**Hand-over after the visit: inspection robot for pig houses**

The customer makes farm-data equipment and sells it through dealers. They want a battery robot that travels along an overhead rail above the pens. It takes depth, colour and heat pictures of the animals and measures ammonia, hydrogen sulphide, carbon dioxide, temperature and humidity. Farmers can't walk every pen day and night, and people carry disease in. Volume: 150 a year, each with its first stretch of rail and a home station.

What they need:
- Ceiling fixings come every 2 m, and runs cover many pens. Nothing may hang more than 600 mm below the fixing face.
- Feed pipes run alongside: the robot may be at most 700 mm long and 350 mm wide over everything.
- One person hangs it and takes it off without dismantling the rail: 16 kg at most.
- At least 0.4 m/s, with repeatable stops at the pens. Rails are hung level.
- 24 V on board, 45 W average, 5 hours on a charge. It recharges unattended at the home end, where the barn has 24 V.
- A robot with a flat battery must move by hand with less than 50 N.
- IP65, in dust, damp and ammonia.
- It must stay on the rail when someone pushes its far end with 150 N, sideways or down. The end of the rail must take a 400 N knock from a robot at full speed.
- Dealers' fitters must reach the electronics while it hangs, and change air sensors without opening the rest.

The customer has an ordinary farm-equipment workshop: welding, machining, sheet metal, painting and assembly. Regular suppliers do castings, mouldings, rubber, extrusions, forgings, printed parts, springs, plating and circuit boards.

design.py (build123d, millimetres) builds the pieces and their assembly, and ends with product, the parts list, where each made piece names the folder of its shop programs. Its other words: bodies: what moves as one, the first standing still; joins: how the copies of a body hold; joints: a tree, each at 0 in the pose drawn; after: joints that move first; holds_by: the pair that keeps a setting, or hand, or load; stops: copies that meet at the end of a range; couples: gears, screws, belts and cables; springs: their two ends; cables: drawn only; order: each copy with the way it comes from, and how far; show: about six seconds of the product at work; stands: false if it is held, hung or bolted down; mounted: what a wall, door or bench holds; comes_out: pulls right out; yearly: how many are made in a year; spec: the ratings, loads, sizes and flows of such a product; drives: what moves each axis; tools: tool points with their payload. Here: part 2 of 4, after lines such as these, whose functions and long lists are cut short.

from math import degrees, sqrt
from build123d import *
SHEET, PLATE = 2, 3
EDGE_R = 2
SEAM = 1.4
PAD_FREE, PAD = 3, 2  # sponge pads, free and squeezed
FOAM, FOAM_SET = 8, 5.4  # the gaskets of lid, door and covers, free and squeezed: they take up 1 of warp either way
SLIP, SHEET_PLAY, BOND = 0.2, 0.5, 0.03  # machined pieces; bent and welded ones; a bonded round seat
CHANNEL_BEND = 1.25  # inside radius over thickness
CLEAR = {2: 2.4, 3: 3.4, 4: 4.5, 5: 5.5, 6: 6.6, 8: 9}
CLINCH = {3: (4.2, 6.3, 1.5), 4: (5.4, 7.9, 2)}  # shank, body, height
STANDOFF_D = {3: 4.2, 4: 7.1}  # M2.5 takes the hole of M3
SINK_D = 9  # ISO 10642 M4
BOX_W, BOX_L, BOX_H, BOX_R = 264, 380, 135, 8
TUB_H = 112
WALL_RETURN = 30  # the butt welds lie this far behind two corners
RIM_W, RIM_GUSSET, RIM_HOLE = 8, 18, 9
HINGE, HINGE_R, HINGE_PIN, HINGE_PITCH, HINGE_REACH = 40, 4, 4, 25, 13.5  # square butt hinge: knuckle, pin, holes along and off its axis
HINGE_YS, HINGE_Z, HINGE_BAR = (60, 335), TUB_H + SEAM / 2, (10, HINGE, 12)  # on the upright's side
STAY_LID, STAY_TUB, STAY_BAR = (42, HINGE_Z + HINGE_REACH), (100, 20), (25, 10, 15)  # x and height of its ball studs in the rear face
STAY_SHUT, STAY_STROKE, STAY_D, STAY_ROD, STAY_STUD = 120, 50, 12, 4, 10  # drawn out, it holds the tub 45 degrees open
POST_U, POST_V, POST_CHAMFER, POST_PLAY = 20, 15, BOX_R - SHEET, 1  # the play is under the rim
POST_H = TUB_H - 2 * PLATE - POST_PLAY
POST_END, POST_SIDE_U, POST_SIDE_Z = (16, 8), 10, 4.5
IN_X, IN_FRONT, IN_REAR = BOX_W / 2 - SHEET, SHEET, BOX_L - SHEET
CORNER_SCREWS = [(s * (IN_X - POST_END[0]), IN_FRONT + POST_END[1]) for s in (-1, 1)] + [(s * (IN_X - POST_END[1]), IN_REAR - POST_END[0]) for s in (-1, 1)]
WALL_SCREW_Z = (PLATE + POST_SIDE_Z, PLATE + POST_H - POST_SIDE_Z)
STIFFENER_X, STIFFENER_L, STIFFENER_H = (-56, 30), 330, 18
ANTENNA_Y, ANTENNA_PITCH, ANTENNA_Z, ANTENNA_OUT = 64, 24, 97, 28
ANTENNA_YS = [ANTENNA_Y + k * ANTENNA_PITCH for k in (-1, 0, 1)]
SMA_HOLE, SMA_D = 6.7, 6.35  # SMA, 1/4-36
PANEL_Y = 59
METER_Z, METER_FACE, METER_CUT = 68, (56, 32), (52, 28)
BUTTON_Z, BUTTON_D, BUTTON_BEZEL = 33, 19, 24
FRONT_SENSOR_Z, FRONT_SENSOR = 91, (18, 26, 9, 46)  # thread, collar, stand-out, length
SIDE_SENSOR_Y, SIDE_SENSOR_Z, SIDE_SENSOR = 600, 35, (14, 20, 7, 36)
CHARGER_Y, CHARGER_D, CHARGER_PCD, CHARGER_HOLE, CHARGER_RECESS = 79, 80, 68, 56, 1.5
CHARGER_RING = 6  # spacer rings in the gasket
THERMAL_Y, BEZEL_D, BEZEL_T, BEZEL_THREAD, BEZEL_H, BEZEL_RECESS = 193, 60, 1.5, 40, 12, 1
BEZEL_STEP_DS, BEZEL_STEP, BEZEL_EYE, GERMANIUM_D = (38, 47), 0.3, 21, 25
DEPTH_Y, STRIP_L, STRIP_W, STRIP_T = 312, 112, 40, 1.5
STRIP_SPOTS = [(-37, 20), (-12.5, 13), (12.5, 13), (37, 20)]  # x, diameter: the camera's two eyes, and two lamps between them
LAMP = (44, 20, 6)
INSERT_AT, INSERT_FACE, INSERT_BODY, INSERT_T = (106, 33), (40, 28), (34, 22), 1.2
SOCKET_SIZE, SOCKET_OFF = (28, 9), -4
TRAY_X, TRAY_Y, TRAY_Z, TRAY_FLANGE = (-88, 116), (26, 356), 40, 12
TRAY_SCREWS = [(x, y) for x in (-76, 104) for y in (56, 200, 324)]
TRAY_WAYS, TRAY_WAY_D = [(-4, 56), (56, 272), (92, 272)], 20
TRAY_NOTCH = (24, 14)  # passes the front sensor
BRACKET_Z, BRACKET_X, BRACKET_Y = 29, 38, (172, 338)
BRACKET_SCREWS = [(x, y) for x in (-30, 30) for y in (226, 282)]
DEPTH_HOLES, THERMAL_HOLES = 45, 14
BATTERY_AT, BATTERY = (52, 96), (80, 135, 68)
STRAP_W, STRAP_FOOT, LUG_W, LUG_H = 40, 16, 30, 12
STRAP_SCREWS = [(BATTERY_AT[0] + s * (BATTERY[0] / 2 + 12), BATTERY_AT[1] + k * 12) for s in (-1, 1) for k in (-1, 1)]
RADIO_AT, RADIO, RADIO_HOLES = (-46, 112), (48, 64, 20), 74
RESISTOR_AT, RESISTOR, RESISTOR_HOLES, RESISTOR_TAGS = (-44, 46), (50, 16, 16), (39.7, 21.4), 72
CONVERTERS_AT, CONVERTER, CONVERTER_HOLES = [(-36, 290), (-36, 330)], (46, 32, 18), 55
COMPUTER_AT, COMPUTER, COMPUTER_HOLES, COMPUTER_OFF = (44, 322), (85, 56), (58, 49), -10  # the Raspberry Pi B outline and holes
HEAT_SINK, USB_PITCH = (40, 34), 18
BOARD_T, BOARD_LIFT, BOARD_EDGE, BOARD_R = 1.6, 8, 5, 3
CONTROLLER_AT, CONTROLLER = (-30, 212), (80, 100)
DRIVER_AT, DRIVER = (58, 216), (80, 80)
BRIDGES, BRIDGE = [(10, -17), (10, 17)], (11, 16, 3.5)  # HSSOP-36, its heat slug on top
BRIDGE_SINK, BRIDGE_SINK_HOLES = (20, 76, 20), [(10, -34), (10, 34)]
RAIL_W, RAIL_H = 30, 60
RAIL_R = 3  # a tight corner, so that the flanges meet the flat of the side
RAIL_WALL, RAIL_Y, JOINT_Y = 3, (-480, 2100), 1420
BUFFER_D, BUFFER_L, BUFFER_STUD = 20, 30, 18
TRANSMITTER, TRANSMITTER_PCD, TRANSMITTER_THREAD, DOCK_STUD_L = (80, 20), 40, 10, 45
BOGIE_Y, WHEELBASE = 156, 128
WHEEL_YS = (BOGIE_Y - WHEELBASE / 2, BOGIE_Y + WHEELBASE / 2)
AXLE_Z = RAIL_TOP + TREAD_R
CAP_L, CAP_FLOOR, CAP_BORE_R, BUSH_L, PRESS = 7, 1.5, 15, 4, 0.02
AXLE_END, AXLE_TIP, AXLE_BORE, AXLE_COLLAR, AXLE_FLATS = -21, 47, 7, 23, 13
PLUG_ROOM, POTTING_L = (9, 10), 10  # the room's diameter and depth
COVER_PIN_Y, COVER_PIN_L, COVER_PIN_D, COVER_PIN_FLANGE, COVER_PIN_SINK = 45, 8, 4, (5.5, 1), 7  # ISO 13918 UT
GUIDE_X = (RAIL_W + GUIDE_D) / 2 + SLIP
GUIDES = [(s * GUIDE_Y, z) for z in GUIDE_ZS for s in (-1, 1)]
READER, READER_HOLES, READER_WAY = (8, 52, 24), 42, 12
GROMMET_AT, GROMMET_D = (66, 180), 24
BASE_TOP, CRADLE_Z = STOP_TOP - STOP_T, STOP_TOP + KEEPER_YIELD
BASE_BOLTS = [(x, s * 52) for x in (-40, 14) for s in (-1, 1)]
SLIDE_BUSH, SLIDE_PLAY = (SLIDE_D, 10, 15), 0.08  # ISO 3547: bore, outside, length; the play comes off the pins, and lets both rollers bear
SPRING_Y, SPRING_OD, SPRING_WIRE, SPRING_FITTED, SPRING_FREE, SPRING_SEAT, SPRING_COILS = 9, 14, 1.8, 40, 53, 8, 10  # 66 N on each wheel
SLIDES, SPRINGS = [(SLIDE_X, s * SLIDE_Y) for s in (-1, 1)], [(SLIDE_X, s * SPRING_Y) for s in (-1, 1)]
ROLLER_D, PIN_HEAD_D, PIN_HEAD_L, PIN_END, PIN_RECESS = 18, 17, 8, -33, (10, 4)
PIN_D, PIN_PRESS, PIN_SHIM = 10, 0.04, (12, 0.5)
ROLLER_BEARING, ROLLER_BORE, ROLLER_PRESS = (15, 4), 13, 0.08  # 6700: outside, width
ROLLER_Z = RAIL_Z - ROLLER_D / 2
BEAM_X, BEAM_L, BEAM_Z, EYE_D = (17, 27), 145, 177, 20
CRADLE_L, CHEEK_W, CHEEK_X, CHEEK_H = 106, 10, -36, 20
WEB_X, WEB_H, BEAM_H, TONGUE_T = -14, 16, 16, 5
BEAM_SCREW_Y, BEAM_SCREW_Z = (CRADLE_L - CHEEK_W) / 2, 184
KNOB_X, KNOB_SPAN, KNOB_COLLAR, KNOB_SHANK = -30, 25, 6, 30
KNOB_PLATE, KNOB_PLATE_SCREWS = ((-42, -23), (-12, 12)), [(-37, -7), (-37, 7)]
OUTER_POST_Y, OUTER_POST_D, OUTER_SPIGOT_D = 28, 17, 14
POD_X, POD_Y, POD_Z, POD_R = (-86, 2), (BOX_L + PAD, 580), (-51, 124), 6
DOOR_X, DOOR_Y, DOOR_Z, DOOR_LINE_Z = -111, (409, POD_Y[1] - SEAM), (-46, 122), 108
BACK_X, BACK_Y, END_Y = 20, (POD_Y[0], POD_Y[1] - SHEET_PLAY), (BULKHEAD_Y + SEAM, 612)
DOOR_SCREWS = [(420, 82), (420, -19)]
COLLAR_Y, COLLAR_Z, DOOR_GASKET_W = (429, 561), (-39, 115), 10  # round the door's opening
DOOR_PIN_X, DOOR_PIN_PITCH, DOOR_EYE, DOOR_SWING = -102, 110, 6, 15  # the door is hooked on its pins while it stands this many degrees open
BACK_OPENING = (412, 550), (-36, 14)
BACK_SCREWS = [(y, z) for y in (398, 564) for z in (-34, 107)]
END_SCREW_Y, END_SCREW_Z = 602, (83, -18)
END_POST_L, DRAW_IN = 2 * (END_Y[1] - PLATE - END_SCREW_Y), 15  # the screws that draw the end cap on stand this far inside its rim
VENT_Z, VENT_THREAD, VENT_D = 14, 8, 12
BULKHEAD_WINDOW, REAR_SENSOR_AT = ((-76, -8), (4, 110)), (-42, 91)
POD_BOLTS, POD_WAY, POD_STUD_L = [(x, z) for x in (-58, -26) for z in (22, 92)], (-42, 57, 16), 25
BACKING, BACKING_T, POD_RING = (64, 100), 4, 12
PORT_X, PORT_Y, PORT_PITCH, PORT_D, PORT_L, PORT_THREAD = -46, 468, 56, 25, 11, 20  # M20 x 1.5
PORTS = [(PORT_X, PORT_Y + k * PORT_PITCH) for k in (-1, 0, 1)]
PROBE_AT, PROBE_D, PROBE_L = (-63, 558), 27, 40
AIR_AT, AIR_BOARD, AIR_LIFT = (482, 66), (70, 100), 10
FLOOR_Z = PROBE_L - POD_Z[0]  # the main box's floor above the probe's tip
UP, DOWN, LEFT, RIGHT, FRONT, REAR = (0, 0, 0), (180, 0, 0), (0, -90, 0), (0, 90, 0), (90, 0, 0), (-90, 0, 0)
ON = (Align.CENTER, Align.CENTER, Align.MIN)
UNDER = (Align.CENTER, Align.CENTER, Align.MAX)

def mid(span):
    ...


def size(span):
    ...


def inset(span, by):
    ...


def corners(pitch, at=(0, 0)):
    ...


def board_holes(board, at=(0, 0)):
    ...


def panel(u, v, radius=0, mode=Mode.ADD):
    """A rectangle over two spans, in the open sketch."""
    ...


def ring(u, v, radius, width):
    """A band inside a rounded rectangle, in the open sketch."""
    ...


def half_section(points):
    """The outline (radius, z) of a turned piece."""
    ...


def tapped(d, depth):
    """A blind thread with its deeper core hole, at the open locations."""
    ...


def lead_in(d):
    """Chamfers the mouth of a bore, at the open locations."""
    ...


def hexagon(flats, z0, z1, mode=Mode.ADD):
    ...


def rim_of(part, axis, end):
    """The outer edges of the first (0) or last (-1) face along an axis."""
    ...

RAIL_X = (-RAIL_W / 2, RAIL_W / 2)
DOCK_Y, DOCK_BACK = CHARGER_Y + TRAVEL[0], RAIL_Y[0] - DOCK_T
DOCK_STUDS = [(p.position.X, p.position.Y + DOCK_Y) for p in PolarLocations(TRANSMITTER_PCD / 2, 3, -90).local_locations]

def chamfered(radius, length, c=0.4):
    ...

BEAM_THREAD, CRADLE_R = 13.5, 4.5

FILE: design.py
def make_cradle():
    """Rides on the springs and carries the roller beam; the knob draws it down by its tongue, and holds it there while the robot is hung."""
    tongue_x, tongue_y = (KNOB_PLATE[0][0], WEB_X), KNOB_PLATE[1]
    with BuildPart() as cradle:
        with BuildSketch() as plan:
            panel((WEB_X, BEAM_X[0]), (-CRADLE_L / 2, CRADLE_L / 2))
            panel(tongue_x, tongue_y)
            for s in (-1, 1):
                panel((CHEEK_X, WEB_X), (s * BEAM_SCREW_Y - CHEEK_W / 2, s * BEAM_SCREW_Y + CHEEK_W / 2))
            fillet(plan.vertices().filter_by(lambda v: abs(v.X - WEB_X) < 0.01 and abs(v.Y) < BEAM_SCREW_Y), CRADLE_R)
            fillet(plan.vertices().group_by(Axis.X)[0], 3)
        extrude(amount=CHEEK_H)
        with BuildSketch(Plane.XY.offset(WEB_H)):
            Rectangle(CRADLE_L, CRADLE_L - 2 * CHEEK_W)
        extrude(amount=CHEEK_H, mode=Mode.SUBTRACT)
        with BuildSketch(Plane.XY.offset(TONGUE_T)):
            panel(tongue_x, (-OUTER_POST_Y, OUTER_POST_Y))
        extrude(amount=CHEEK_H, mode=Mode.SUBTRACT)
        with Locations(*[(x, y, WEB_H) for x, y in SLIDES]):
            Hole((SLIDE_BUSH[1] - PRESS) / 2, WEB_H)
            lead_in(SLIDE_BUSH[1])
        with Locations(*SPRINGS):
            Hole(SPRING_OD / 2 + 0.5, SPRING_SEAT)
        for spots, d in (([(KNOB_X, 0)], CLEAR[6]), (KNOB_PLATE_SCREWS, 4)):
            with Locations(*spots):
                Hole(d / 2, TONGUE_T)
        with Locations(*[Location((BEAM_X[0], s * BEAM_SCREW_Y, BEAM_SCREW_Z - CRADLE_Z), RIGHT) for s in (-1, 1)]):
            tapped(5, BEAM_THREAD)
    return cradle.part


BEAM_BORE = (9.5, 5.5)


def make_roller_beam():
    """Lies flat: x along the rail, y the height above the rollers' axes, z its thickness."""
    low = BEAM_Z - ROLLER_Z
    with BuildPart() as beam:
        with BuildSketch() as outline:
            panel((-WHEELBASE / 2, WHEELBASE / 2), (low, low + BEAM_H))
            with GridLocations(WHEELBASE, 0, 2, 1):
                Circle(EYE_D / 2)
            fillet(outline.vertices().filter_by(lambda v: abs(v.X) < WHEELBASE / 2 and v.Y > 0), CRADLE_R)
            Rectangle(BEAM_L, 2 * EYE_D, mode=Mode.INTERSECT)  # the cover's screws pass its ends
            with GridLocations(WHEELBASE, 0, 2, 1):
                Circle((PIN_D - PIN_PRESS) / 2, mode=Mode.SUBTRACT)
        extrude(amount=size(BEAM_X))
        with Locations(*[Location((s * WHEELBASE / 2, 0, 0), DOWN) for s in (-1, 1)]):
            lead_in(PIN_D)
        with Locations(*[(s * BEAM_SCREW_Y, BEAM_SCREW_Z - ROLLER_Z, size(BEAM_X)) for s in (-1, 1)]):
            CounterBoreHole(CLEAR[5] / 2, BEAM_BORE[0] / 2, BEAM_BORE[1])
    return beam.part


PIN_NECK = PIN_END + PIN_HEAD_L
ROLLER_X = PIN_NECK + PIN_SHIM[1]
PIN_SLOT, PIN_CENTRE = (1.2, 1.5), 2.5  # width and depth; depth of the centre hole
PIN_OUTSIDE = [(PIN_HEAD_D / 2 - 1, PIN_END), (PIN_HEAD_D / 2, PIN_END + 1), (PIN_HEAD_D / 2, PIN_NECK), (PIN_SHIM[0] / 2, PIN_NECK), (PIN_SHIM[0] / 2, ROLLER_X), (PIN_D / 2, ROLLER_X),
               (PIN_D / 2, BEAM_X[1] - 0.6), (PIN_D / 2 - 0.3, BEAM_X[1])]


def make_roller_pin():
    """Pressed into the beam at its full diameter, flush with the beam's back."""
    with BuildPart() as pin:
        revolve(half_section([(0, PIN_END), *PIN_OUTSIDE, (PIN_CENTRE / sqrt(3), BEAM_X[1]), (0, BEAM_X[1] - PIN_CENTRE)]), Axis.Z)
        with Locations((0, 0, PIN_END)):
            Hole(PIN_RECESS[0] / 2, PIN_RECESS[1])
            Box(PIN_SLOT[0], PIN_HEAD_D, PIN_SLOT[1], align=ON, mode=Mode.SUBTRACT)
    return pin.part


ROLLER_L = BEAM_X[0] - PIN_SHIM[1] - SLIP - ROLLER_X
ROLLER_OUTSIDE, ROLLER_SEAT_R = chamfered(ROLLER_D / 2, ROLLER_L), (ROLLER_BEARING[0] - ROLLER_PRESS) / 2
ROLLER_SEAT = [(ROLLER_SEAT_R + 0.3, 0), (ROLLER_SEAT_R, 0.3), (ROLLER_SEAT_R, ROLLER_BEARING[1]), (ROLLER_BORE / 2, ROLLER_BEARING[1])]
ROLLER_FAR_SEAT = [(r, ROLLER_L - z) for r, z in ROLLER_SEAT]


def make_keeper_roller():
    """Runs on a sealed ball bearing at each end."""
    with BuildPart() as roller:
        revolve(half_section([*ROLLER_OUTSIDE, *ROLLER_FAR_SEAT, *ROLLER_SEAT[::-1]]), Axis.Z)
    return roller.part


def make_wing_screw():
    with BuildPart() as screw:
        with BuildSketch(Plane.YZ) as wings:
            with Locations((0, KNOB_COLLAR)):
                Polygon((-4, 0), (4, 0), (KNOB_SPAN / 2 + 1, 3), (KNOB_SPAN / 2 - 2, 11), (0, 6), (2 - KNOB_SPAN / 2, 11), (-KNOB_SPAN / 2 - 1, 3), align=None)
            fillet(wings.vertices().filter_by(lambda v: v.Y > KNOB_COLLAR + 1), 2.5)
        extrude(amount=2.5, both=True)
        Cylinder(5.5, KNOB_COLLAR + 7, align=ON)
        Cylinder(5 / 2, KNOB_SHANK, align=UNDER)
    return screw.part


# ---------------------------------------------------------------- main box; origin: the middle of the front edge

BOX_X, BOX_Y = (-BOX_W / 2, BOX_W / 2), (0, BOX_L)
SKIRT_H = BOX_H - PLATE - TUB_H - SEAM


def box_band(mode, z=0):
    """The wall's plan: SUBTRACT leaves the front and left sides, INTERSECT the right and rear."""
    with BuildSketch(Plane.XY.offset(z)) as plan:
        ring(BOX_X, BOX_Y, BOX_R, SHEET)
        panel((BOX_X[0] + WALL_RETURN, BOX_W), (WALL_RETURN, 2 * BOX_L), mode=mode)
    return plan.sketch


def wall_screws(x0=BOX_X[0], y0=0):
    """Two screws at each far end of the front wall."""
    return [Location((IN_X - POST_SIDE_U, y0, z), FRONT) for z in WALL_SCREW_Z] + [Location((x0, IN_REAR - POST_SIDE_U, z), LEFT) for z in WALL_SCREW_Z]


def make_front_wall():
    with BuildPart() as wall:
        extrude(box_band(Mode.SUBTRACT, PLATE), amount=TUB_H - PLATE)
        with BuildSketch(Plane.YZ.offset(BOX_X[0])):
            with Locations(*[(y, ANTENNA_Z) for y in ANTENNA_YS]):
                Circle(SMA_HOLE / 2)
            with Locations((PANEL_Y, METER_Z)):
                Rectangle(METER_CUT[0] + SHEET_PLAY, METER_CUT[1] + SHEET_PLAY)
            with Locations((PANEL_Y, BUTTON_Z)):
                Circle((BUTTON_D + SHEET_PLAY) / 2)
        extrude(amount=SHEET, mode=Mode.SUBTRACT)
        with Locations(Location((0, 0, FRONT_SENSOR_Z), FRONT)):
            Hole((FRONT_SENSOR[0] + SHEET_PLAY) / 2, SHEET)
        with Locations(*wall_screws()):
            Hole(CLEAR[4] / 2, SHEET)
    return wall.part


def pod_holes(y):
    """The holes for the pod's four studs and its cable way through a wall at y."""
    with Locations(*[Location((x, y, z), FRONT) for x, z in POD_BOLTS]):
        Hole(CLEAR[5] / 2 + SLIP, SHEET)
    with Locations(Location((POD_WAY[0], y, POD_WAY[1]), FRONT)):
        Hole(POD_WAY[2] / 2, SHEET)


HINGE_SCREW_YS = [y + s * HINGE_PITCH / 2 for y in HINGE_YS for s in (-1, 1)]
HINGE_SCREW_ZS = (HINGE_Z - HINGE_REACH, HINGE_Z + HINGE_REACH)


def hinge_holes(z, stay, foot=0):
    """The holes for two hinge leaves and one end of the stay, in a wall that stands at the height foot"""
    with Locations(*[Location((BOX_X[1], y, z - foot), RIGHT) for y in HINGE_SCREW_YS]):
        Hole(CLEAR[4] / 2, SHEET)
    with Locations(Location((stay[0], BOX_L, stay[1] - foot), REAR)):
        Hole(CLEAR[5] / 2, SHEET)


def make_rear_wall():
    with BuildPart() as wall:
        extrude(box_band(Mode.INTERSECT, PLATE), amount=TUB_H - PLATE)
        pod_holes(BOX_L)
        hinge_holes(HINGE_SCREW_ZS[0], STAY_TUB)
    return wall.part


def charger_screws():
    return [(p.position.X, p.position.Y + CHARGER_Y) for p in PolarLocations(CHARGER_PCD / 2, 6, 30).local_locations]


CHARGER_SEAT_D, RECESS_PLAY, INSERT_R = CHARGER_D + 3, 0.6, 3.5


def make_floor():
    with BuildPart() as floor:
        with BuildSketch():
            panel(BOX_X, BOX_Y, BOX_R)
        extrude(amount=PLATE)
        fillet(rim_of(floor, Axis.Z, 0), EDGE_R)
        with Locations((0, CHARGER_Y)):
            Hole(CHARGER_HOLE / 2, PLATE)
            Hole(CHARGER_SEAT_D / 2, CHARGER_RECESS)
        with Locations(*charger_screws()):
            Hole(CLEAR[3] / 2, PLATE)
        with Locations((0, THERMAL_Y)):
            Hole((BEZEL_THREAD + RECESS_PLAY) / 2, PLATE)
            Hole((BEZEL_D + RECESS_PLAY) / 2, BEZEL_RECESS)
        with BuildSketch():
            with Locations((0, DEPTH_Y)):
                SlotOverall(STRIP_L + RECESS_PLAY, STRIP_W + RECESS_PLAY)
        extrude(amount=STRIP_T, mode=Mode.SUBTRACT)
        for x, d in STRIP_SPOTS:
            with Locations((x, DEPTH_Y)):
                Hole(d / 2 - 1.5, PLATE)
        for (w, l), r, depth in ((INSERT_FACE, INSERT_R, INSERT_T), (INSERT_BODY, 2, PLATE)):
            with BuildSketch():
                with Locations(INSERT_AT):
                    RectangleRounded(w + RECESS_PLAY, l + RECESS_PLAY, r)
            extrude(amount=depth, mode=Mode.SUBTRACT)
        with Locations(*[Location((x, y, 0), DOWN) for x, y in CORNER_SCREWS]):
            CounterSinkHole(CLEAR[4] / 2, SINK_D / 2, PLATE, 90)
    return floor.part


def rim_outline(play, hole):
    """A band inside the walls, with a gusset and a hole for the lid spacer at each corner."""
    with BuildSketch() as opening:
        panel(inset(BOX_X, SHEET + RIM_W), inset(BOX_Y, SHEET + RIM_W))
        chamfer(opening.vertices(), RIM_GUSSET)
    with BuildSketch() as outline:
        panel(inset(BOX_X, SHEET + play), inset(BOX_Y, SHEET + play), BOX_R - SHEET - play)
        add(opening.sketch, mode=Mode.SUBTRACT)
        with Locations(*CORNER_SCREWS):
            Circle(hole / 2, mode=Mode.SUBTRACT)
    return outline.sketch


def make_rim():
    """The gasket's seat: one is welded into the top of the tub, and one into the lid's skirt"""
    with BuildPart() as rim:
        extrude(rim_outline(0, RIM_HOLE), amount=PLATE)
    return rim.part


POST_SECTION = [(POST_CHAMFER, 0), (POST_U, 0), (POST_U, POST_V), (0, POST_V), (0, POST_CHAMFER)]
POST_THREAD = 14


def make_corner_post():
    """Ties floor, walls and lid together. Origin: the tub's inside corner"""
    with BuildPart() as post:
        with BuildSketch():
            Polygon(*POST_SECTION, align=None)
        extrude(amount=POST_H)
        with Locations(Location((*POST_END, 0), DOWN), Location((*POST_END, POST_H), UP)):
            tapped(4, POST_THREAD)
        with Locations(*[Location((POST_SIDE_U, 0, z), FRONT) for z in (POST_SIDE_Z, POST_H - POST_SIDE_Z)]):
            Hole(4 / 2, POST_V)
    return post.part


HINGE_THREAD, STAY_THREAD = 7.5, 9.5


def make_hinge_bar():
    """Bonded behind a hinge leaf; its blind threads keep the wall tight"""
    with BuildPart() as bar:
        Box(*HINGE_BAR, align=UNDER)
        with GridLocations(0, HINGE_PITCH, 1, 2):
            tapped(4, HINGE_THREAD)
    return bar.part


def make_stay_bar():
    """Bonded behind a ball stud of the stay"""
    with BuildPart() as bar:
        Box(*STAY_BAR, align=UNDER)
        tapped(5, STAY_THREAD)
    return bar.part


def make_lid_gasket():
    """Stuck under the lid's rim, behind the skirt, which sheds the water"""
    with BuildPart() as gasket:
        extrude(rim_outline(SHEET_PLAY, RIM_HOLE - SHEET_PLAY), amount=FOAM)
    return gasket.part


def make_front_skirt():
    with BuildPart() as skirt:
        extrude(box_band(Mode.SUBTRACT), amount=SKIRT_H)
    return skirt.part


def make_rear_skirt():
    with BuildPart() as skirt:
        extrude(box_band(Mode.INTERSECT), amount=SKIRT_H)
        hinge_holes(HINGE_SCREW_ZS[1], STAY_LID, TUB_H + SEAM)
    return skirt.part


LID_BOLTS = [(x, BOGIE_Y + y) for x, y in BASE_BOLTS]


def make_lid_plate():
    with BuildPart() as plate:
        with BuildSketch():
            panel(BOX_X, BOX_Y, BOX_R)
            for spots, d in ((CORNER_SCREWS, CLEAR[4]), (LID_BOLTS, CLEAR[6]), ([GROMMET_AT], GROMMET_D)):
                with Locations(*spots):
                    Circle(d / 2, mode=Mode.SUBTRACT)
        extrude(amount=PLATE)
        fillet(rim_of(plate, Axis.Z, -1), EDGE_R)
    return plate.part


def channel(span, height, t, y):
    """A channel's section: its back on z = 0, its flanges hanging down."""
    with BuildSketch(Plane.XZ.offset(-y)) as section:
        ring(span, (-4 * height, 0), (1 + CHANNEL_BEND) * t, t)
        panel(span, (-height, 0), mode=Mode.INTERSECT)
    return section.sketch


def make_stiffener():
    """Spreads the hanging load along the lid"""
    with BuildPart() as stiffener:
        extrude(channel(STIFFENER_X, STIFFENER_H, PLATE, BOX_L / 2), amount=STIFFENER_L / 2, both=True)
        with Locations(*LID_BOLTS):
            Hole(CLEAR[6] / 2, PLATE)
    return stiffener.part


RADIO_SCREWS = [(RADIO_AT[0], RADIO_AT[1] + s * RADIO_HOLES / 2) for s in (-1, 1)]
CONVERTER_SCREWS = [(x + s * CONVERTER_HOLES / 2, y) for x, y in CONVERTERS_AT for s in (-1, 1)]
RESISTOR_SCREWS = corners(RESISTOR_HOLES, RESISTOR_AT)[1:3]
MODULE_SCREWS = RADIO_SCREWS + CONVERTER_SCREWS + RESISTOR_SCREWS
BOARD_POSTS = board_holes(CONTROLLER, CONTROLLER_AT) + board_holes(DRIVER, DRIVER_AT)
COMPUTER_MIDDLE = (COMPUTER_AT[0] + COMPUTER_OFF, COMPUTER_AT[1])
COMPUTER_POSTS = corners(COMPUTER_HOLES, COMPUTER_MIDDLE)


def make_tray():
    """Carries the battery and the main box's boards, and spreads the heat of computer and brake resistor"""
    with BuildPart() as tray:
        extrude(channel(TRAY_X, TRAY_FLANGE, SHEET, mid(TRAY_Y)), amount=size(TRAY_Y) / 2, both=True)
        for spots, d in ((TRAY_SCREWS, CLEAR[4]), (TRAY_WAYS, TRAY_WAY_D), (STRAP_SCREWS, CLINCH[4][0]), (MODULE_SCREWS, CLINCH[3][0]),
                         (BOARD_POSTS + COMPUTER_POSTS, STANDOFF_D[3])):
            with Locations(*spots):
                Hole(d / 2, SHEET)
        with BuildSketch():
            with Locations((0, TRAY_Y[0])):
                RectangleRounded(TRAY_NOTCH[0], 2 * TRAY_NOTCH[1], 6)
        extrude(amount=-SHEET, mode=Mode.SUBTRACT)
    return tray.part


DEPTH_SCREWS = [(s * DEPTH_HOLES / 2, DEPTH_Y) for s in (-1, 1)]
THERMAL_SCREWS = [(s * THERMAL_HOLES / 2, THERMAL_Y) for s in (-1, 1)]


def make_camera_bracket():
    """Both cameras hang from it"""
    with BuildPart() as bracket:
        with BuildSketch():
            panel((-BRACKET_X, BRACKET_X), BRACKET_Y, 5)
            for spots, d in ((BRACKET_SCREWS, CLEAR[4]), (DEPTH_SCREWS + THERMAL_SCREWS, CLEAR[3])):
                with Locations(*spots):
                    Circle(d / 2, mode=Mode.SUBTRACT)
        extrude(amount=SHEET)
    return bracket.part


STRAP_IN, STRAP_TOP = BATTERY[0] / 2 + 0.5, PAD + BATTERY[2]
STRAP_TOE, LUG_IN = STRAP_IN + SHEET + STRAP_FOOT, BATTERY[1] / 2 + SHEET_PLAY

def make_battery_strap():
    """Presses the battery on its pad; a lug at each end stops it in a knock"""
    inner, outer, toe, top, bend = STRAP_IN, STRAP_IN + SHEET, STRAP_TOE, STRAP_TOP, SHEET
    with BuildPart() as strap:
        with BuildSketch(Plane.XZ) as section:
            Polygon((toe, 0), (toe, SHEET), (outer, SHEET), (outer, top + SHEET), (-outer, top + SHEET), (-outer, SHEET), (-toe, SHEET), (-toe, 0),
                    (-inner, 0), (-inner, top), (inner, top), (inner, 0), align=None)
            for x, z, radius in ((outer, SHEET, bend), (inner, top, bend), (outer, top + SHEET, bend + SHEET), (inner, 0, bend + SHEET)):
                fillet(section.vertices().filter_by(lambda v: abs(abs(v.X) - x) + abs(v.Y - z) < 0.01), radius)
        extrude(amount=STRAP_W / 2, both=True)
        with BuildSketch(Plane.YZ):
            ring((-LUG_IN - SHEET, LUG_IN + SHEET), (0, top + SHEET), bend + SHEET, SHEET)
            panel((-BATTERY[1], BATTERY[1]), (top - LUG_H, top + SHEET), mode=Mode.INTERSECT)
        extrude(amount=LUG_W / 2, both=True)
        with Locations(*[(x - BATTERY_AT[0], y - BATTERY_AT[1]) for x, y in STRAP_SCREWS]):
            Hole(CLEAR[4] / 2, SHEET)
    return strap.part


def make_battery_pad():
    with BuildPart() as pad:
        with BuildSketch():
            RectangleRounded(BATTERY[0] - 6, BATTERY[1] - 10, 5)
        extrude(amount=PAD_FREE)
    return pad.part


def make_board(board, more_holes=()):
    with BuildPart() as bare:
        with BuildSketch():
            RectangleRounded(*board, BOARD_R)
            with Locations(*board_holes(board), *more_holes):
                Circle(3.2 / 2, mode=Mode.SUBTRACT)
        extrude(amount=BOARD_T)
    return bare.part


def make_controller_board():
    return make_board(CONTROLLER)


def make_driver_board():
    return make_board(DRIVER, BRIDGE_SINK_HOLES)


def make_air_board():
    return make_board(AIR_BOARD)


def make_charger_disc(d, bore, hole, thickness):
    with BuildPart() as disc:
        with BuildSketch():
            Circle(d / 2)
            if bore:
                Circle(bore / 2, mode=Mode.SUBTRACT)
            with PolarLocations(CHARGER_PCD / 2, 6, 30):
                Circle(hole / 2, mode=Mode.SUBTRACT)
        extrude(amount=thickness)
    return disc.part


def make_charger_plate():
    """Lets the charging field through the floor."""
    return make_charger_disc(CHARGER_D - 2, 0, CLEAR[3], SHEET)


def make_charger_gasket():
    return make_charger_disc(CHARGER_D + 2, CHARGER_HOLE, CHARGER_RING - 0.2, PAD_FREE)


GERMANIUM_Z = 2.5
BEZEL_OUTSIDE = [(BEZEL_D / 2 - 0.5, 0), (BEZEL_D / 2, 0.5), (BEZEL_D / 2, BEZEL_T), (BEZEL_THREAD / 2 - 1.2, BEZEL_T), (BEZEL_THREAD / 2 - 1.2, BEZEL_T + 2.5),
                 (BEZEL_THREAD / 2, BEZEL_T + 2.5), (BEZEL_THREAD / 2, BEZEL_H - 1.2), (BEZEL_THREAD / 2 - 1.2, BEZEL_H)]
BEZEL_BORE = [(GERMANIUM_D / 2 + 0.6, BEZEL_H), (GERMANIUM_D / 2 + 0.1, BEZEL_H - 0.5), (GERMANIUM_D / 2 + 0.1, GERMANIUM_Z), (BEZEL_EYE / 2, GERMANIUM_Z)]
BEZEL_MOUTH = [(BEZEL_EYE / 2, GERMANIUM_Z - 0.8), (BEZEL_EYE / 2 + 1.1, 2 * BEZEL_STEP),
               *[spot for d, z in zip(BEZEL_STEP_DS, (BEZEL_STEP, 0)) for spot in ((d / 2 - BEZEL_STEP, z + BEZEL_STEP), (d / 2, z))]]


def make_thermal_bezel():
    """Holds the germanium window; M40 x 1.5 for a gland's lock nut."""
    with BuildPart() as bezel:
        revolve(half_section(BEZEL_OUTSIDE + BEZEL_BORE + BEZEL_MOUTH), Axis.Z)
    return bezel.part


def make_window_strip():
    with BuildPart() as strip:
        with BuildSketch():
            SlotOverall(STRIP_L, STRIP_W)
            for x, d in STRIP_SPOTS:
                with Locations((x, 0)):
                    Circle(d / 2 + 0.15, mode=Mode.SUBTRACT)
        extrude(amount=STRIP_T)
    return strip.part


INSERT_H, SOCKET_IN = 12, 2


def make_corner_insert():
    with BuildPart() as insert:
        with BuildSketch():
            RectangleRounded(*INSERT_FACE, INSERT_R)
        extrude(amount=INSERT_T)
        with BuildSketch():
            RectangleRounded(*INSERT_BODY, 2)
        extrude(amount=INSERT_H)
        with BuildSketch():
            with Locations((0, SOCKET_OFF)):
                Rectangle(SOCKET_SIZE[0] + 0.4, SOCKET_SIZE[1] + 0.4)
        extrude(amount=INSERT_H, mode=Mode.SUBTRACT)
        with BuildSketch(Plane.XY.offset(PLATE)):  # cored out
            panel((-14, 14), (3, 9), 1)
        extrude(amount=INSERT_H, mode=Mode.SUBTRACT)
    return insert.part


# ---------------------------------------------------------------- sensor pod; its plates lie flat, x along the rail and y the height

SLEEVE_X = inset(POD_X, PLATE)
END_X = (DOOR_X, BACK_X)
DOOR_BAND_W = POD_X[0] - SEAM - DOOR_X - PLATE
BACK_BAND_W = BACK_X - PLATE - POD_X[1] - SEAM
ROOF_Y = POD_Y[0] + WALL_RETURN  # the roof's butt weld


def make_pod_sleeve():
    """The pod's floor and front, in the main box's frame."""
    with BuildPart() as sleeve:
        with BuildSketch(Plane.YZ.offset(SLEEVE_X[0])):
            ring((POD_Y[0], 2 * POD_Y[1]), POD_Z, POD_R, SHEET)
            panel(POD_Y, POD_Z, mode=Mode.INTERSECT)
            panel((ROOF_Y, 2 * POD_Y[1]), (0, POD_Z[1]), mode=Mode.SUBTRACT)
        extrude(amount=size(SLEEVE_X))
        pod_holes(POD_Y[0])
        with Locations(*[(x, y, POD_Z[0]) for x, y in PORTS + [PROBE_AT]]):
            Hole((PORT_THREAD + SHEET_PLAY) / 2, SHEET)
    return sleeve.part


def make_pod_roof():
    with BuildPart() as roof:
        with BuildSketch():
            panel(SLEEVE_X, (ROOF_Y, POD_Y[1]))
        extrude(amount=SHEET)
    return roof.part


def frame_outline():
    with BuildSketch() as outline:
        panel(POD_Y, POD_Z)
        fillet(outline.vertices().group_by(Axis.X)[0], POD_R)
    return outline.sketch


def make_door_frame():
    with BuildPart() as frame:
        extrude(frame_outline(), amount=PLATE)
        fillet(rim_of(frame, Axis.Z, 0).filter_by(lambda e: e.center().X < POD_Y[1] - 1), EDGE_R)
        with BuildSketch():
            panel(inset(COLLAR_Y, SHEET), inset(COLLAR_Z, SHEET), POD_R - SHEET)
        extrude(amount=PLATE, mode=Mode.SUBTRACT)
    return frame.part


AIR_POSTS = board_holes(AIR_BOARD[::-1], AIR_AT)


def make_back_frame():
    """Carries the air-sensor board"""
    with BuildPart() as frame:
        with BuildSketch():
            add(frame_outline())
            panel(*BACK_OPENING, POD_R, Mode.SUBTRACT)
            for spots, d in ((BACK_SCREWS, STANDOFF_D[4]), (AIR_POSTS, STANDOFF_D[3])):
                with Locations(*spots):
                    Circle(d / 2, mode=Mode.SUBTRACT)
        extrude(amount=PLATE)
    return frame.part


def end_screws(off=0):
    return [Location((x + s * off, END_SCREW_Y, z), turn) for x, s, turn in ((DOOR_X, 1, LEFT), (BACK_X, -1, RIGHT)) for z in END_SCREW_Z]


def make_bulkhead():
    """The pod's rear wall and the seat of the end cap's gasket; a driver reaches the pod's nuts through its window. x is across the rail"""
    with BuildPart() as bulkhead:
        with BuildSketch():
            panel(END_X, POD_Z, POD_R)
            panel(*BULKHEAD_WINDOW, POD_R, Mode.SUBTRACT)
        extrude(amount=PLATE)
    return bulkhead.part


def make_cover_rim(u, v):
    """Welded inside a cover's band, it carries the gasket"""
    with BuildPart() as rim:
        with BuildSketch():
            ring(inset(u, SHEET), inset(v, SHEET), POD_R - SHEET, RIM_W)
        extrude(amount=SHEET)
    return rim.part


def make_gasket(u, v, radius, width):
    with BuildPart() as gasket:
        with BuildSketch():
            ring(u, v, radius, width)
        extrude(amount=FOAM)
    return gasket.part


def make_cover_gasket(u, v):
    """Stuck on a cover's rim, behind its band"""
    edge = SHEET + SHEET_PLAY
    return make_gasket(inset(u, edge), inset(v, edge), POD_R - edge, RIM_W - SHEET_PLAY)


def make_end_rim():
    return make_cover_rim(END_X, POD_Z)


def make_end_gasket():
    return make_cover_gasket(END_X, POD_Z)


END_POST_THREAD = 7
DRAW_SCREWS = [(x, z) for x in inset(END_X, SHEET + DRAW_IN) for z in END_SCREW_Z]


def make_end_post():
    """Screwed inside the end cap's band; a draw screw passes through it, and pulls the cap on until it meets its boss. Origin: on the band"""
    with BuildPart() as post:
        Box(POST_V, END_POST_L, POST_U, align=UNDER)
        tapped(4, END_POST_THREAD)
        with Locations(Location((0, 0, -DRAW_IN), FRONT)):
            Hole(CLEAR[5] / 2)
    return post.part


def half_band(length, height):
    """One half of a cover's rim, about the cover's middle."""
    with BuildSketch() as plan:
        ring((-length / 2, length / 2), (-height / 2, height / 2), POD_R, SHEET)
        panel((-length, length), (0, height), mode=Mode.INTERSECT)
    return plan.sketch


def make_door_band():
    """The front half of the door's rim: x the height, y along the rail."""
    with BuildPart() as band:
        extrude(half_band(size(DOOR_Z), size(DOOR_Y)), amount=DOOR_BAND_W / 2, both=True)
    return band.part


DOOR_BAND_X = DOOR_X + PLATE + DOOR_BAND_W / 2
DOOR_EYE_X = DOOR_PIN_X - (DOOR_EYE - COVER_PIN_D) / 2  # the gasket keeps each eye's inner edge against its pin
DOOR_PINS = [(DOOR_PIN_X, mid(DOOR_Z) + s * DOOR_PIN_PITCH / 2) for s in (-1, 1)]


def make_hinge_band():
    """The rear half. Its two eyes hang loosely on the bulkhead's pins, in line with the gasket's face, so that the door swings square on to the collar"""
    with BuildPart() as band:
        add(make_door_band())
        with Locations(*[Location((s * DOOR_PIN_PITCH / 2, size(DOOR_Y) / 2, DOOR_EYE_X - DOOR_BAND_X), REAR) for s in (-1, 1)]):
            Hole(DOOR_EYE / 2, SHEET)
    return band.part


COLLAR_H = POD_X[0] - DOOR_X - PLATE - FOAM_SET


def make_door_collar():
    """Half of the gutter round the door's opening; its edge presses into the door's gasket"""
    with BuildPart() as collar:
        extrude(half_band(size(COLLAR_Y), size(COLLAR_Z)), amount=COLLAR_H / 2, both=True)
    return collar.part


DOOR_LINE = 0.4  # depth of the V groove under the door's top edge


def make_door_plate():
    with BuildPart() as plate:
        with BuildSketch():
            panel(DOOR_Y, DOOR_Z, POD_R)
            with Locations(*DOOR_SCREWS):
                Circle(CLEAR[4] / 2, mode=Mode.SUBTRACT)
        extrude(amount=PLATE)
        fillet(rim_of(plate, Axis.Z, 0), EDGE_R)
        with BuildSketch(Plane.YZ.offset(DOOR_Y[0])):
            with Locations((DOOR_LINE_Z, 0)):
                RegularPolygon(DOOR_LINE, 4)
        extrude(amount=size(DOOR_Y), mode=Mode.SUBTRACT)
    return plate.part


def make_door_gasket():
    """Stuck inside the door, centred on the collar's edge"""
    beyond = (DOOR_GASKET_W - SHEET) / 2
    return make_gasket(inset(COLLAR_Y, -beyond), inset(COLLAR_Z, -beyond), POD_R + beyond, DOOR_GASKET_W)


def make_back_band():
    with BuildPart() as band:
        extrude(half_band(size(BACK_Y), size(POD_Z)), amount=BACK_BAND_W / 2, both=True)
    return band.part


def make_back_plate():
    with BuildPart() as plate:
        with BuildSketch():
            panel(BACK_Y, POD_Z, POD_R)
            with Locations(*BACK_SCREWS):
                Circle(CLEAR[4] / 2, mode=Mode.SUBTRACT)
        extrude(amount=PLATE)
        fillet(rim_of(plate, Axis.Z, -1), EDGE_R)
    return plate.part


def make_back_rim():
    return make_cover_rim(BACK_Y, POD_Z)


def make_back_gasket():
    return make_cover_gasket(BACK_Y, POD_Z)


def end_band(span):
    """One half of the end cap's rim, in the main box's frame."""
    with BuildPart() as band:
        with BuildSketch(Plane.XZ.offset(PLATE - END_Y[1])):
            ring(END_X, POD_Z, POD_R, SHEET)
            panel(span, POD_Z, mode=Mode.INTERSECT)
        extrude(amount=size(END_Y) - PLATE)
        with Locations(*end_screws()):
            Hole(CLEAR[4] / 2, SHEET)
    return band.part


def make_sensor_band():
    with BuildPart() as band:
        add(end_band((DOOR_X, mid(END_X))))
        for z, d in ((SIDE_SENSOR_Z, SIDE_SENSOR[0]), (VENT_Z, VENT_THREAD)):
            with Locations(Location((DOOR_X, SIDE_SENSOR_Y, z), LEFT)):
                Hole((d + SHEET_PLAY) / 2, SHEET)
    return band.part


def make_end_band():
    return end_band((mid(END_X), BACK_X))


def make_end_plate():
    """Lies flat: x across the rail, y the height."""
    with BuildPart() as plate:
        with BuildSketch():
            panel(END_X, POD_Z, POD_R)
            for spots, d in (([REAR_SENSOR_AT], SIDE_SENSOR[0] + SHEET_PLAY), (DRAW_SCREWS, CLEAR[4])):
                with Locations(*spots):
                    Circle(d / 2, mode=Mode.SUBTRACT)
        extrude(amount=PLATE)
        fillet(rim_of(plate, Axis.Z, 0), EDGE_R)
    return plate.part


def make_joint_plate(hole, thickness):
    """A layer of the joint between main box and pod: x across the rail, y the height."""
    with BuildPart() as plate:
        with BuildSketch():
            with Locations(POD_WAY[:2]):
                RectangleRounded(*BACKING, 6)
                Circle(POD_WAY[2] / 2, mode=Mode.SUBTRACT)
            with Locations(*POD_BOLTS):
                Circle(hole / 2, mode=Mode.SUBTRACT)
        extrude(amount=thickness)
    return plate.part


def make_pod_gasket():
    """Spacer rings in its holes carry the studs' force"""
    return make_joint_plate(POD_RING - 0.5, PAD_FREE)


def make_box_backing():
    """Spreads the pod's moment over the rear wall, and carries the studs on which the pod is hung"""
    return make_joint_plate(5, BACKING_T)


def make_pod_backing():
    """Spreads it inside the pod, under the nuts"""
    return make_joint_plate(CLEAR[5], BACKING_T)


# ---------------------------------------------------------------- standard parts

def make_tube(bore, outside, length):
    with BuildPart() as tube:
        Cylinder(outside / 2, length, align=ON)
        if bore:
            Hole(bore / 2)
    return tube.part


def make_screw(head, d, length, key, key_depth):
    """head: its outline from the shank up."""
    with BuildPart() as screw:
        top = head[-1][1]
        revolve(half_section([(0, -length), (0.4 * d, -length), (d / 2, 0.1 * d - length), *head, (0, top)]), Axis.Z)
        hexagon(key, top - key_depth, top, Mode.SUBTRACT)
    return screw.part


def make_cap_screw(d, length):
    """ISO 4762"""
    r, key = {2: (1.9, 1.5), 3: (2.75, 2.5), 4: (3.5, 3), 5: (4.25, 4), 6: (5, 5), 8: (6.5, 6)}[d]
    return make_screw([(d / 2, 0), (r, 0), (r, 0.9 * d), (r - 0.08 * d, d)], d, length, key, 0.55 * d)


def make_button_screw(d, length):
    """ISO 7380"""
    r, h, key = 0.95 * d, 0.55 * d, {2.5: 1.5, 3: 2, 4: 2.5}[d]
    return make_screw([(d / 2, 0), (r, 0), (r, 0.15 * h), (0.9 * r, 0.42 * h), (0.72 * r, 0.74 * h), (0.45 * r, h)], d, length, key, 0.6 * h)


def make_sunk_screw(length):
    """ISO 10642 M4"""
    return make_screw([(2, -2.48), (4.48, 0)], 4, length, 2.5, 1.6)


def make_threaded_rod(d, length):
    with BuildPart() as rod:
        Cylinder(d / 2, length, align=UNDER)
    return rod.part


def make_nut(d, flats, height):
    with BuildPart() as nut:
        hexagon(flats, 0, height)
        Hole(d / 2)
    return nut.part


def make_lock_nut(d):
    """ISO 7040"""
    flats, body, height = {5: (8, 4.7, 6.2), 6: (10, 5.2, 7)}[d]
    with BuildPart() as nut:
        hexagon(flats, 0, body)
        Cylinder(0.45 * flats, height, align=ON)
        Hole(d / 2)
    return nut.part


def make_e_clip(groove, outside, thickness):
    """DIN 6799"""
    with BuildPart() as clip:
        with BuildSketch():
            Circle(outside / 2)
            Circle(groove / 2, mode=Mode.SUBTRACT)
            panel((0, outside), inset((-groove / 2, groove / 2), 0.5), mode=Mode.SUBTRACT)
        extrude(amount=thickness)
    return clip.part


def make_weld_pin():
    """ISO 13918 UT"""
    with BuildPart() as pin:
        Cylinder(COVER_PIN_FLANGE[0] / 2, COVER_PIN_FLANGE[1], align=ON)
        Cylinder(COVER_PIN_D / 2, COVER_PIN_FLANGE[1] + COVER_PIN_L, align=ON)
    return pin.part


def make_hinge_leaf(knuckles, pinned):
    """The axis lies along y; knuckles: their spans along it"""
    with BuildPart() as leaf:
        with BuildSketch():
            panel((HINGE_R + SHEET_PLAY, HINGE / 2), (-HINGE / 2, HINGE / 2))
            with Locations(*[(HINGE_REACH, s * HINGE_PITCH / 2) for s in (-1, 1)]):
                Circle(CLEAR[5] / 2, mode=Mode.SUBTRACT)
        extrude(amount=SHEET)
        for span in knuckles:
            with BuildSketch(Plane.XZ.offset(-span[1])):
                panel((0, HINGE / 2 - HINGE_REACH), (0, SHEET))
                with Locations((0, HINGE_R)):
                    Circle(HINGE_R)
            extrude(amount=size(span))
        with Locations(Location((0, 0, HINGE_R), FRONT)):
            if pinned:
                Cylinder(HINGE_PIN / 2, HINGE)
            else:
                Hole((HINGE_PIN + 0.1) / 2)
    return leaf.part


def make_lid_leaf():
    return make_hinge_leaf([(-HINGE / 2, -HINGE / 4), (HINGE / 4, HINGE / 2)], True)


def make_tub_leaf():
    return make_hinge_leaf([inset((-HINGE / 4, HINGE / 4), SLIP)], False)


STAY_OUT, STAY_NECK, STAY_TUBE = 10, 18, 80


def make_stay_end(d, length, bore=0):
    """A ball joint on its M5 stud, with the stay's tube or rod along x"""
    with BuildPart() as end:
        Cylinder(5 / 2, STAY_STUD, align=UNDER)
        hexagon(8, 0, 3)
        Cylinder(5 / 2, STAY_OUT, align=ON)
        with Locations((0, 0, STAY_OUT)):
            Sphere(STAY_D / 2)
        with Locations(Location((0, 0, STAY_OUT), RIGHT)):
            Cylinder(8 / 2, STAY_NECK, align=ON)
        with Locations(Location((STAY_NECK + length, 0, STAY_OUT), RIGHT)):
            Cylinder(d / 2, length, align=UNDER)
            if bore:
                Hole(bore / 2, length - 5)
    return end.part


def make_stay_cylinder():
    return make_stay_end(STAY_D, STAY_TUBE, STAY_ROD + 0.1)


def make_stay_rod():
    return make_stay_end(STAY_ROD, STAY_SHUT + STAY_STROKE - STAY_TUBE - 2 * STAY_NECK + 15)


def make_clinch_nut(d):
    shank, body, height = CLINCH[d]
    with BuildPart() as nut:
        Cylinder(body / 2, height, align=ON)
        Cylinder(shank / 2, 0.9, align=UNDER)
        Hole(d / 2)
    return nut.part


def make_o_ring(bore, cord):
    with BuildPart() as o_ring:
        Torus((bore + cord) / 2, cord / 2)
    return o_ring.part


def make_weld_boss(height):
    with BuildPart() as boss:
        Cylinder(8 / 2, height, align=ON)
        with Locations((0, 0, height)):
            Hole(4 / 2, 10)
    return boss.part


def make_grommet(hole, grip, ways):
    """z = 0 to grip is the wall; ways: (x, y, diameter)."""
    with BuildPart() as grommet:
        r, lip = hole / 2, hole / 2 + 1.5
        revolve(half_section([(0, -2), (lip - 1, -2), (lip, 0), (r, 0), (r, grip), (lip, grip), (lip - 1, grip + 2), (0, grip + 2)]), Axis.Z)
        for x, y, d in ways:
            with Locations((x, y)):
                Hole(d / 2)
    return grommet.part


def make_potting(ways):
    with BuildPart() as potting:
        Cylinder(AXLE_BORE / 2, POTTING_L, align=UNDER)
        for y, d in ways:
            with Locations((0, y)):
                Hole(d / 2)
    return potting.part


def make_rail_plug():
    """A ribbed plug for 60 x 30 tube"""
    with BuildPart() as plug:
        with BuildSketch():
            RectangleRounded(RAIL_W, RAIL_H, RAIL_R)
        extrude(amount=3)
        chamfer(rim_of(plug, Axis.Z, -1), 1)
        with BuildSketch():
            ring(inset(RAIL_X, RAIL_WALL - PRESS), inset((-RAIL_H / 2, RAIL_H / 2), RAIL_WALL - PRESS), SHEET, SHEET)
        extrude(amount=-11)
    return plug.part


def make_buffer():
    with BuildPart() as buffer:
        Cylinder(BUFFER_D / 2, BUFFER_L, align=ON)
        fillet(rim_of(buffer, Axis.Z, -1), 3)
        Cylinder(6 / 2, BUFFER_STUD, align=UNDER)
    return buffer.part


# ---------------------------------------------------------------- bought units; z points out of the wall that holds them
# Jacks, meter, button, sensor collars and vent come with their panel seals, which are left out

def make_antenna(whip):
    """The whip points along x."""
    with BuildPart() as rod:
        revolve(half_section([(0, -5.5), (3.5, -5.5), (5.5, -3), (5.5, 7), *whip]), Axis.Z)
    with BuildPart() as antenna:
        revolve(half_section([(0, 9), (SMA_D / 2, 9), (SMA_D / 2, 2.4), (4.9, 2.4), (4.9, 0.3), (5.8, 0.3), (5.8, 3), (5.4, 3.5), (5.4, 13), (4, 14), (4, 18), (4.6, 19), (4.6, ANTENNA_OUT), (0, ANTENNA_OUT)]), Axis.Z)
        with Locations(Location((0, 0, ANTENNA_OUT), RIGHT)):
            add(rod.part)
    return antenna.part


def make_sma_jack():
    with BuildPart() as jack:
        hexagon(8, -SHEET - 2, -SHEET)
        with Locations((0, 0, -SHEET)):
            Cylinder(SMA_D / 2, 11, align=ON)
            Cylinder(2, 10, align=UNDER)
    return jack.part


def make_meter():
    """x is up."""
    with BuildPart() as meter:
        Box(METER_FACE[1], METER_FACE[0], 3.5, align=ON)
        chamfer(rim_of(meter, Axis.Z, -1), 0.6)
        Box(METER_CUT[1], METER_CUT[0], 18, align=UNDER)
        with BuildSketch(Plane.XY.offset(3.5)):
            panel((-8.5, 8.5), (-21, 13))
            panel((-11, 11), (22, 24))
        extrude(amount=-0.6, mode=Mode.SUBTRACT)
        with BuildSketch(Plane.YZ):  # spring clips
            edge = METER_CUT[0] / 2
            Polygon((edge - 1, -SHEET), (edge - 1, -9), (edge, -9), (edge + 1, -SHEET), align=None)
            mirror(about=Plane.YZ)
        extrude(amount=5, both=True)
    return meter.part


BUTTON_CAP_D = 19


def make_button():
    with BuildPart() as button:
        r, cap = BUTTON_D / 2, BUTTON_CAP_D / 2 + 0.1
        revolve(half_section([(0, -30), (r - 1.5, -30), (r - 1.5, -16), (r, -16), (r, 0), (BUTTON_BEZEL / 2, 0), (BUTTON_BEZEL / 2, 1), (BUTTON_BEZEL / 2 - 1.2, 2.2), (cap, 2.2), (cap, 0.6),
                              (6.6, 0.6), (6.6, -6), (0, -6)]), Axis.Z)
    return button.part


def make_button_cap():
    with BuildPart() as cap:
        revolve(half_section([(0, -6), (6.5, -6), (6.5, 0.6), (BUTTON_CAP_D / 2, 0.6), (BUTTON_CAP_D / 2, 2), (7.6, 2), (7.6, 1.4), (6.5, 1.4), (6.5, 2.4), (5.5, 2.8), (0, 2.8)]), Axis.Z)
    return cap.part


def make_sensor_barrel(d, collar, out, length):
    with BuildPart() as barrel:
        top = out + 0.5
        revolve(half_section([(0, top - length), (d / 2, top - length), (d / 2, top), (d / 2 - 1.2, top), (d / 2 - 1.2, top - 3), (0, top - 3)]), Axis.Z)
    return barrel.part


def make_sensor_lens(d, collar, out, length):
    with BuildPart() as lens:
        with Locations((0, 0, out - 2.5)):
            Cylinder(d / 2 - 1.2, 3.4, align=ON)
        fillet(rim_of(lens, Axis.Z, -1), 1.5)
        with Locations((0, 0, out + 0.9)):
            Cone(d / 6, d / 2 - 3, 1.5, align=UNDER, mode=Mode.SUBTRACT)
    return lens.part


def make_sensor_collar(d, collar, out, length):
    with BuildPart() as ring_nut:
        Cylinder(collar / 2, out, align=ON)
        fillet(rim_of(ring_nut, Axis.Z, -1), 2)
        Hole(d / 2)
    return ring_nut.part


def make_vent():
    with BuildPart() as vent:
        Cylinder(VENT_D / 2, 2, align=ON)
        chamfer(rim_of(vent, Axis.Z, -1), 0.8)
        Cylinder(VENT_THREAD / 2, 8, align=UNDER)
        with Locations((2, 0, 2)):
            Hole(0.9, 1.5)
    return vent.part


HEAD_IN = 26  # how far a sensor head reaches into the pod


def head_body(outline):
    """A sensor head's outline, closed by its O-ring groove and its threaded neck."""
    r = PORT_THREAD / 2
    return half_section([(0, -HEAD_IN), (r - 2, -HEAD_IN), (r - 2, -11), (r, -11), (r, 1.2), (r + 1.9, 1.2), (r + 1.9, 0), *outline])


def make_gas_head():
    r = PORT_D / 2
    with BuildPart() as head:
        revolve(head_body([(r, 0), (r, 2), (r - 1, 2.5), (r - 1, 3.5), (r, 4), (r, PORT_L - 1), (r - 1, PORT_L), (2.2, PORT_L), (2.2, PORT_L + 1.5), (0, PORT_L + 1.5)]), Axis.Z)
    return head.part


def make_climate_probe():
    r = PROBE_D / 2
    with BuildPart() as probe:
        revolve(head_body([(r, 0), (r, 1.5), (r - 1, 2), (r - 1, 3), (r, 4), (r, 24), (r - 0.5, 24.5), (r, 25), (r, 26.5), (r - 0.5, 27), (r, 27.5), (r, 30), (r - 3, 30.5), (r - 3, 33),
                           (r, 33.5), (r, PROBE_L - 1), (r - 1, PROBE_L), (0, PROBE_L)]), Axis.Z)
    return probe.part


def make_service_socket():
    with BuildPart() as socket:
        Box(*SOCKET_SIZE, INSERT_H - SOCKET_IN, align=ON)
        with Locations((0, 0, INSERT_H - SOCKET_IN)):
            Box(SOCKET_SIZE[0] + 4, SOCKET_SIZE[1] + 3, 2, align=ON)
        with BuildSketch():
            SlotOverall(9, 3.4)
        extrude(amount=6, mode=Mode.SUBTRACT)
    return socket.part


RECEIVER_H, RECEIVER_NOSE = 14, 3.3


def make_charging_receiver():
    """Its nose is a ferrite pot core that reaches through the floor: the flux goes out and comes back within the hole, and none links the sheet."""
    with BuildPart() as receiver:
        Cylinder(CHARGER_D / 2 - 2, RECEIVER_H, align=ON)
        Cylinder(CHARGER_HOLE / 2 - 1, RECEIVER_NOSE, align=UNDER)
        with PolarLocations(CHARGER_PCD / 2, 6, 30):
            Hole(3 / 2, 8)
    return receiver.part


def make_transmitter():
    """The barn's 24 V supply plugs into its side"""
    with BuildPart() as transmitter:
        Cylinder(TRANSMITTER[0] / 2, TRANSMITTER[1], align=ON)
        fillet(rim_of(transmitter, Axis.Z, -1), 2)
        with Locations(Location((0, 0, TRANSMITTER[1] / 2), FRONT)):
            Cylinder(12 / 2, TRANSMITTER[0] / 2 + 14, align=ON)
        with Locations(*[(x, y - DOCK_Y) for x, y in DOCK_STUDS]):
            Hole(5 / 2, TRANSMITTER_THREAD)
    return transmitter.part


def make_lamp():
    """Its two lenses reach into the floor's holes, and the floor takes its heat."""
    with BuildPart() as lamp:
        with BuildSketch():
            RectangleRounded(*LAMP[:2], 3)
        extrude(amount=LAMP[2])
        with Locations(*[(x, 0) for x, d in STRIP_SPOTS[1:3]]):
            Cylinder(4.5, 1, align=UNDER)
    return lamp.part


def make_bridge():
    with BuildPart() as bridge:
        Box(*BRIDGE, align=ON)
    return bridge.part


def make_bridge_sink():
    """Lies on both bridges, and stands on two tapped feet. Origin: on the board, at its middle."""
    width, length, height = BRIDGE_SINK
    with BuildPart() as sink:
        with Locations((BRIDGES[0][0], 0, BRIDGE[2])):
            Box(width, length, 4, align=ON)
            with GridLocations((width - 1.5) / 4, 0, 5, 1):
                Box(1.5, length, height, align=ON)
        with Locations(*BRIDGE_SINK_HOLES):
            Cylinder(3, BRIDGE[2], align=ON)
            Hole(3 / 2, 6)
    return sink.part


DEPTH_CAMERA, DEPTH_LENS, THERMAL_CAMERA = (90, 25, 18), (16, 25), (21, 21, 13)


def make_depth_camera():
    with BuildPart() as camera:
        with BuildSketch():
            SlotOverall(*DEPTH_CAMERA[:2])
        extrude(amount=DEPTH_CAMERA[2])
        with Locations(*[(x, 0, DEPTH_LENS[1]) for x, d in STRIP_SPOTS[::3]]):
            Cylinder(DEPTH_LENS[0] / 2, DEPTH_LENS[1], align=UNDER)
            Hole(4, 1)
        with GridLocations(DEPTH_HOLES, 0, 2, 1):
            Hole(3 / 2, 5)
    return camera.part


def make_thermal_camera():
    with BuildPart() as camera:
        Box(*THERMAL_CAMERA, align=ON)
        Cylinder(8, 23, align=ON)
        with Locations((0, 0, 23)):
            Hole(5.5, 1)
        with GridLocations(THERMAL_HOLES, 0, 2, 1):
            Hole(3 / 2, 5)
    return camera.part


def make_battery():
    with BuildPart() as battery:
        Box(*BATTERY, align=ON)
        fillet(battery.edges().filter_by(Axis.Y), 8)
        fillet(rim_of(battery, Axis.Y, 0) + rim_of(battery, Axis.Y, -1), 2)
    return battery.part


def make_module(body, holes, turn=0):
    """A cased or potted module on two screw ears."""
    with BuildPart() as module:
        Box(*body, align=ON)
        fillet(module.edges().filter_by(Axis.Z), 2)
        with BuildSketch():
            SlotCenterToCenter(holes, 9, rotation=turn)
            with PolarLocations(holes / 2, 2, turn):
                Circle(CLEAR[3] / 2, mode=Mode.SUBTRACT)
        extrude(amount=SHEET)
    return module.part


def make_brake_resistor():
    """Its two ears lie across a diagonal, and its solder tags stand out along x."""
    length, width, height = RESISTOR
    with BuildPart() as resistor:
        Box(*RESISTOR, align=ON)
        chamfer(resistor.edges().filter_by(Axis.X).group_by(Axis.Z)[-1], 3)
        with BuildSketch():
            for x, y in corners(RESISTOR_HOLES)[1:3]:
                with Locations((x, y)):
                    Rectangle(length - RESISTOR_HOLES[0], 8)
                    Circle(CLEAR[3] / 2, mode=Mode.SUBTRACT)
        extrude(amount=SHEET)
        with Locations(Location((0, 0, height / 2), RIGHT)):
            Cylinder(1.5, RESISTOR_TAGS)
    return resistor.part


def make_computer():
    with BuildPart() as computer:
        with BuildSketch():
            RectangleRounded(*COMPUTER, 3)
            with Locations(*corners(COMPUTER_HOLES, (COMPUTER_OFF, 0))):
                Circle(2.7 / 2, mode=Mode.SUBTRACT)
        extrude(amount=BOARD_T)
        with Locations(*[(COMPUTER[0] / 2 - 8, k * USB_PITCH) for k in (-1, 0, 1)]):  # network and USB sockets
            Box(20, 15, 17, align=ON)
        with Locations((-31, 3 - COMPUTER[1] / 2)):  # power socket
            Box(9, 8, 5, align=ON)
        with Locations((COMPUTER_OFF, COMPUTER_HOLES[1] / 2)):  # pin header
            Box(51, 5, 10, align=ON)
        with Locations((COMPUTER_OFF, 0)):
            Box(*HEAT_SINK, 6, align=ON)
            with GridLocations(6, 0, 7, 1):
                Box(2, HEAT_SINK[1], 20, align=ON)
    return computer.part


def make_gap_pad():
    """Leads the computer's heat into the tray; it is 7 thick before the screws squeeze it."""
    with BuildPart() as pad:
        Box(*HEAT_SINK, BOARD_LIFT - SHEET, align=ON)
    return pad.part


def make_tag_reader():
    """x is up."""
    with BuildPart() as reader:
        with BuildSketch():
            RectangleRounded(READER[2], READER[1], 4)
        extrude(amount=READER[0])
        with Locations(*[(0, s * READER_HOLES / 2, READER[0]) for s in (-1, 1)]):
            CounterBoreHole(CLEAR[3] / 2, 3.2, 3)
    return reader.part


# ---------------------------------------------------------------- places

def place(x=0, y=0, z=0, turn=UP):
    return Location((x, y, FLOOR_Z + z), turn)


def point(x, y, z):
    return [x, y, FLOOR_Z + z]


def upright(x, y=0, z=0):
    """For a plate that lies flat: its x goes along the rail, its y up, its thickness toward the upright."""
    return Plane(point(x, y, z), x_dir=(0, 1, 0), z_dir=(1, 0, 0)).location


def on_wheels(z, turn=UP):
    return [place(z, y, AXLE_Z, RIGHT) * Rot(*turn) for y in WHEEL_YS]


def on_axles(z, turn=UP):
    return [spot * Rot(0, 0, 90) * Rot(*turn) for spot in on_wheels(z)]


def on_upright(x, spots, turn):
    return [place(x, BOGIE_Y + y, z, turn) for y, z in spots]


def level(spots, z, turn=UP):
    return [place(x, y, z, turn) for x, y in spots]


def on_base(spots, z):
    return [place(x, BOGIE_Y + y, z) for x, y in spots]


def on_guides(below):
    return [place(GUIDE_X, BOGIE_Y + y, z - below) for y, z in GUIDES]


def abreast(x, spots, turn):
    return [place(x, y, z, turn) for y, z in spots]

POSTS = [Plane(point(-IN_X, IN_FRONT, PLATE), x_dir=(1, 0, 0), z_dir=(0, 0, 1)), Plane(point(IN_X, IN_FRONT, PLATE + POST_H), x_dir=(-1, 0, 0), z_dir=(0, 0, -1)),
         Plane(point(-IN_X, IN_REAR, PLATE), x_dir=(0, -1, 0), z_dir=(0, 0, 1)), Plane(point(IN_X, IN_REAR, PLATE + POST_H), x_dir=(0, -1, 0), z_dir=(0, 0, -1))]
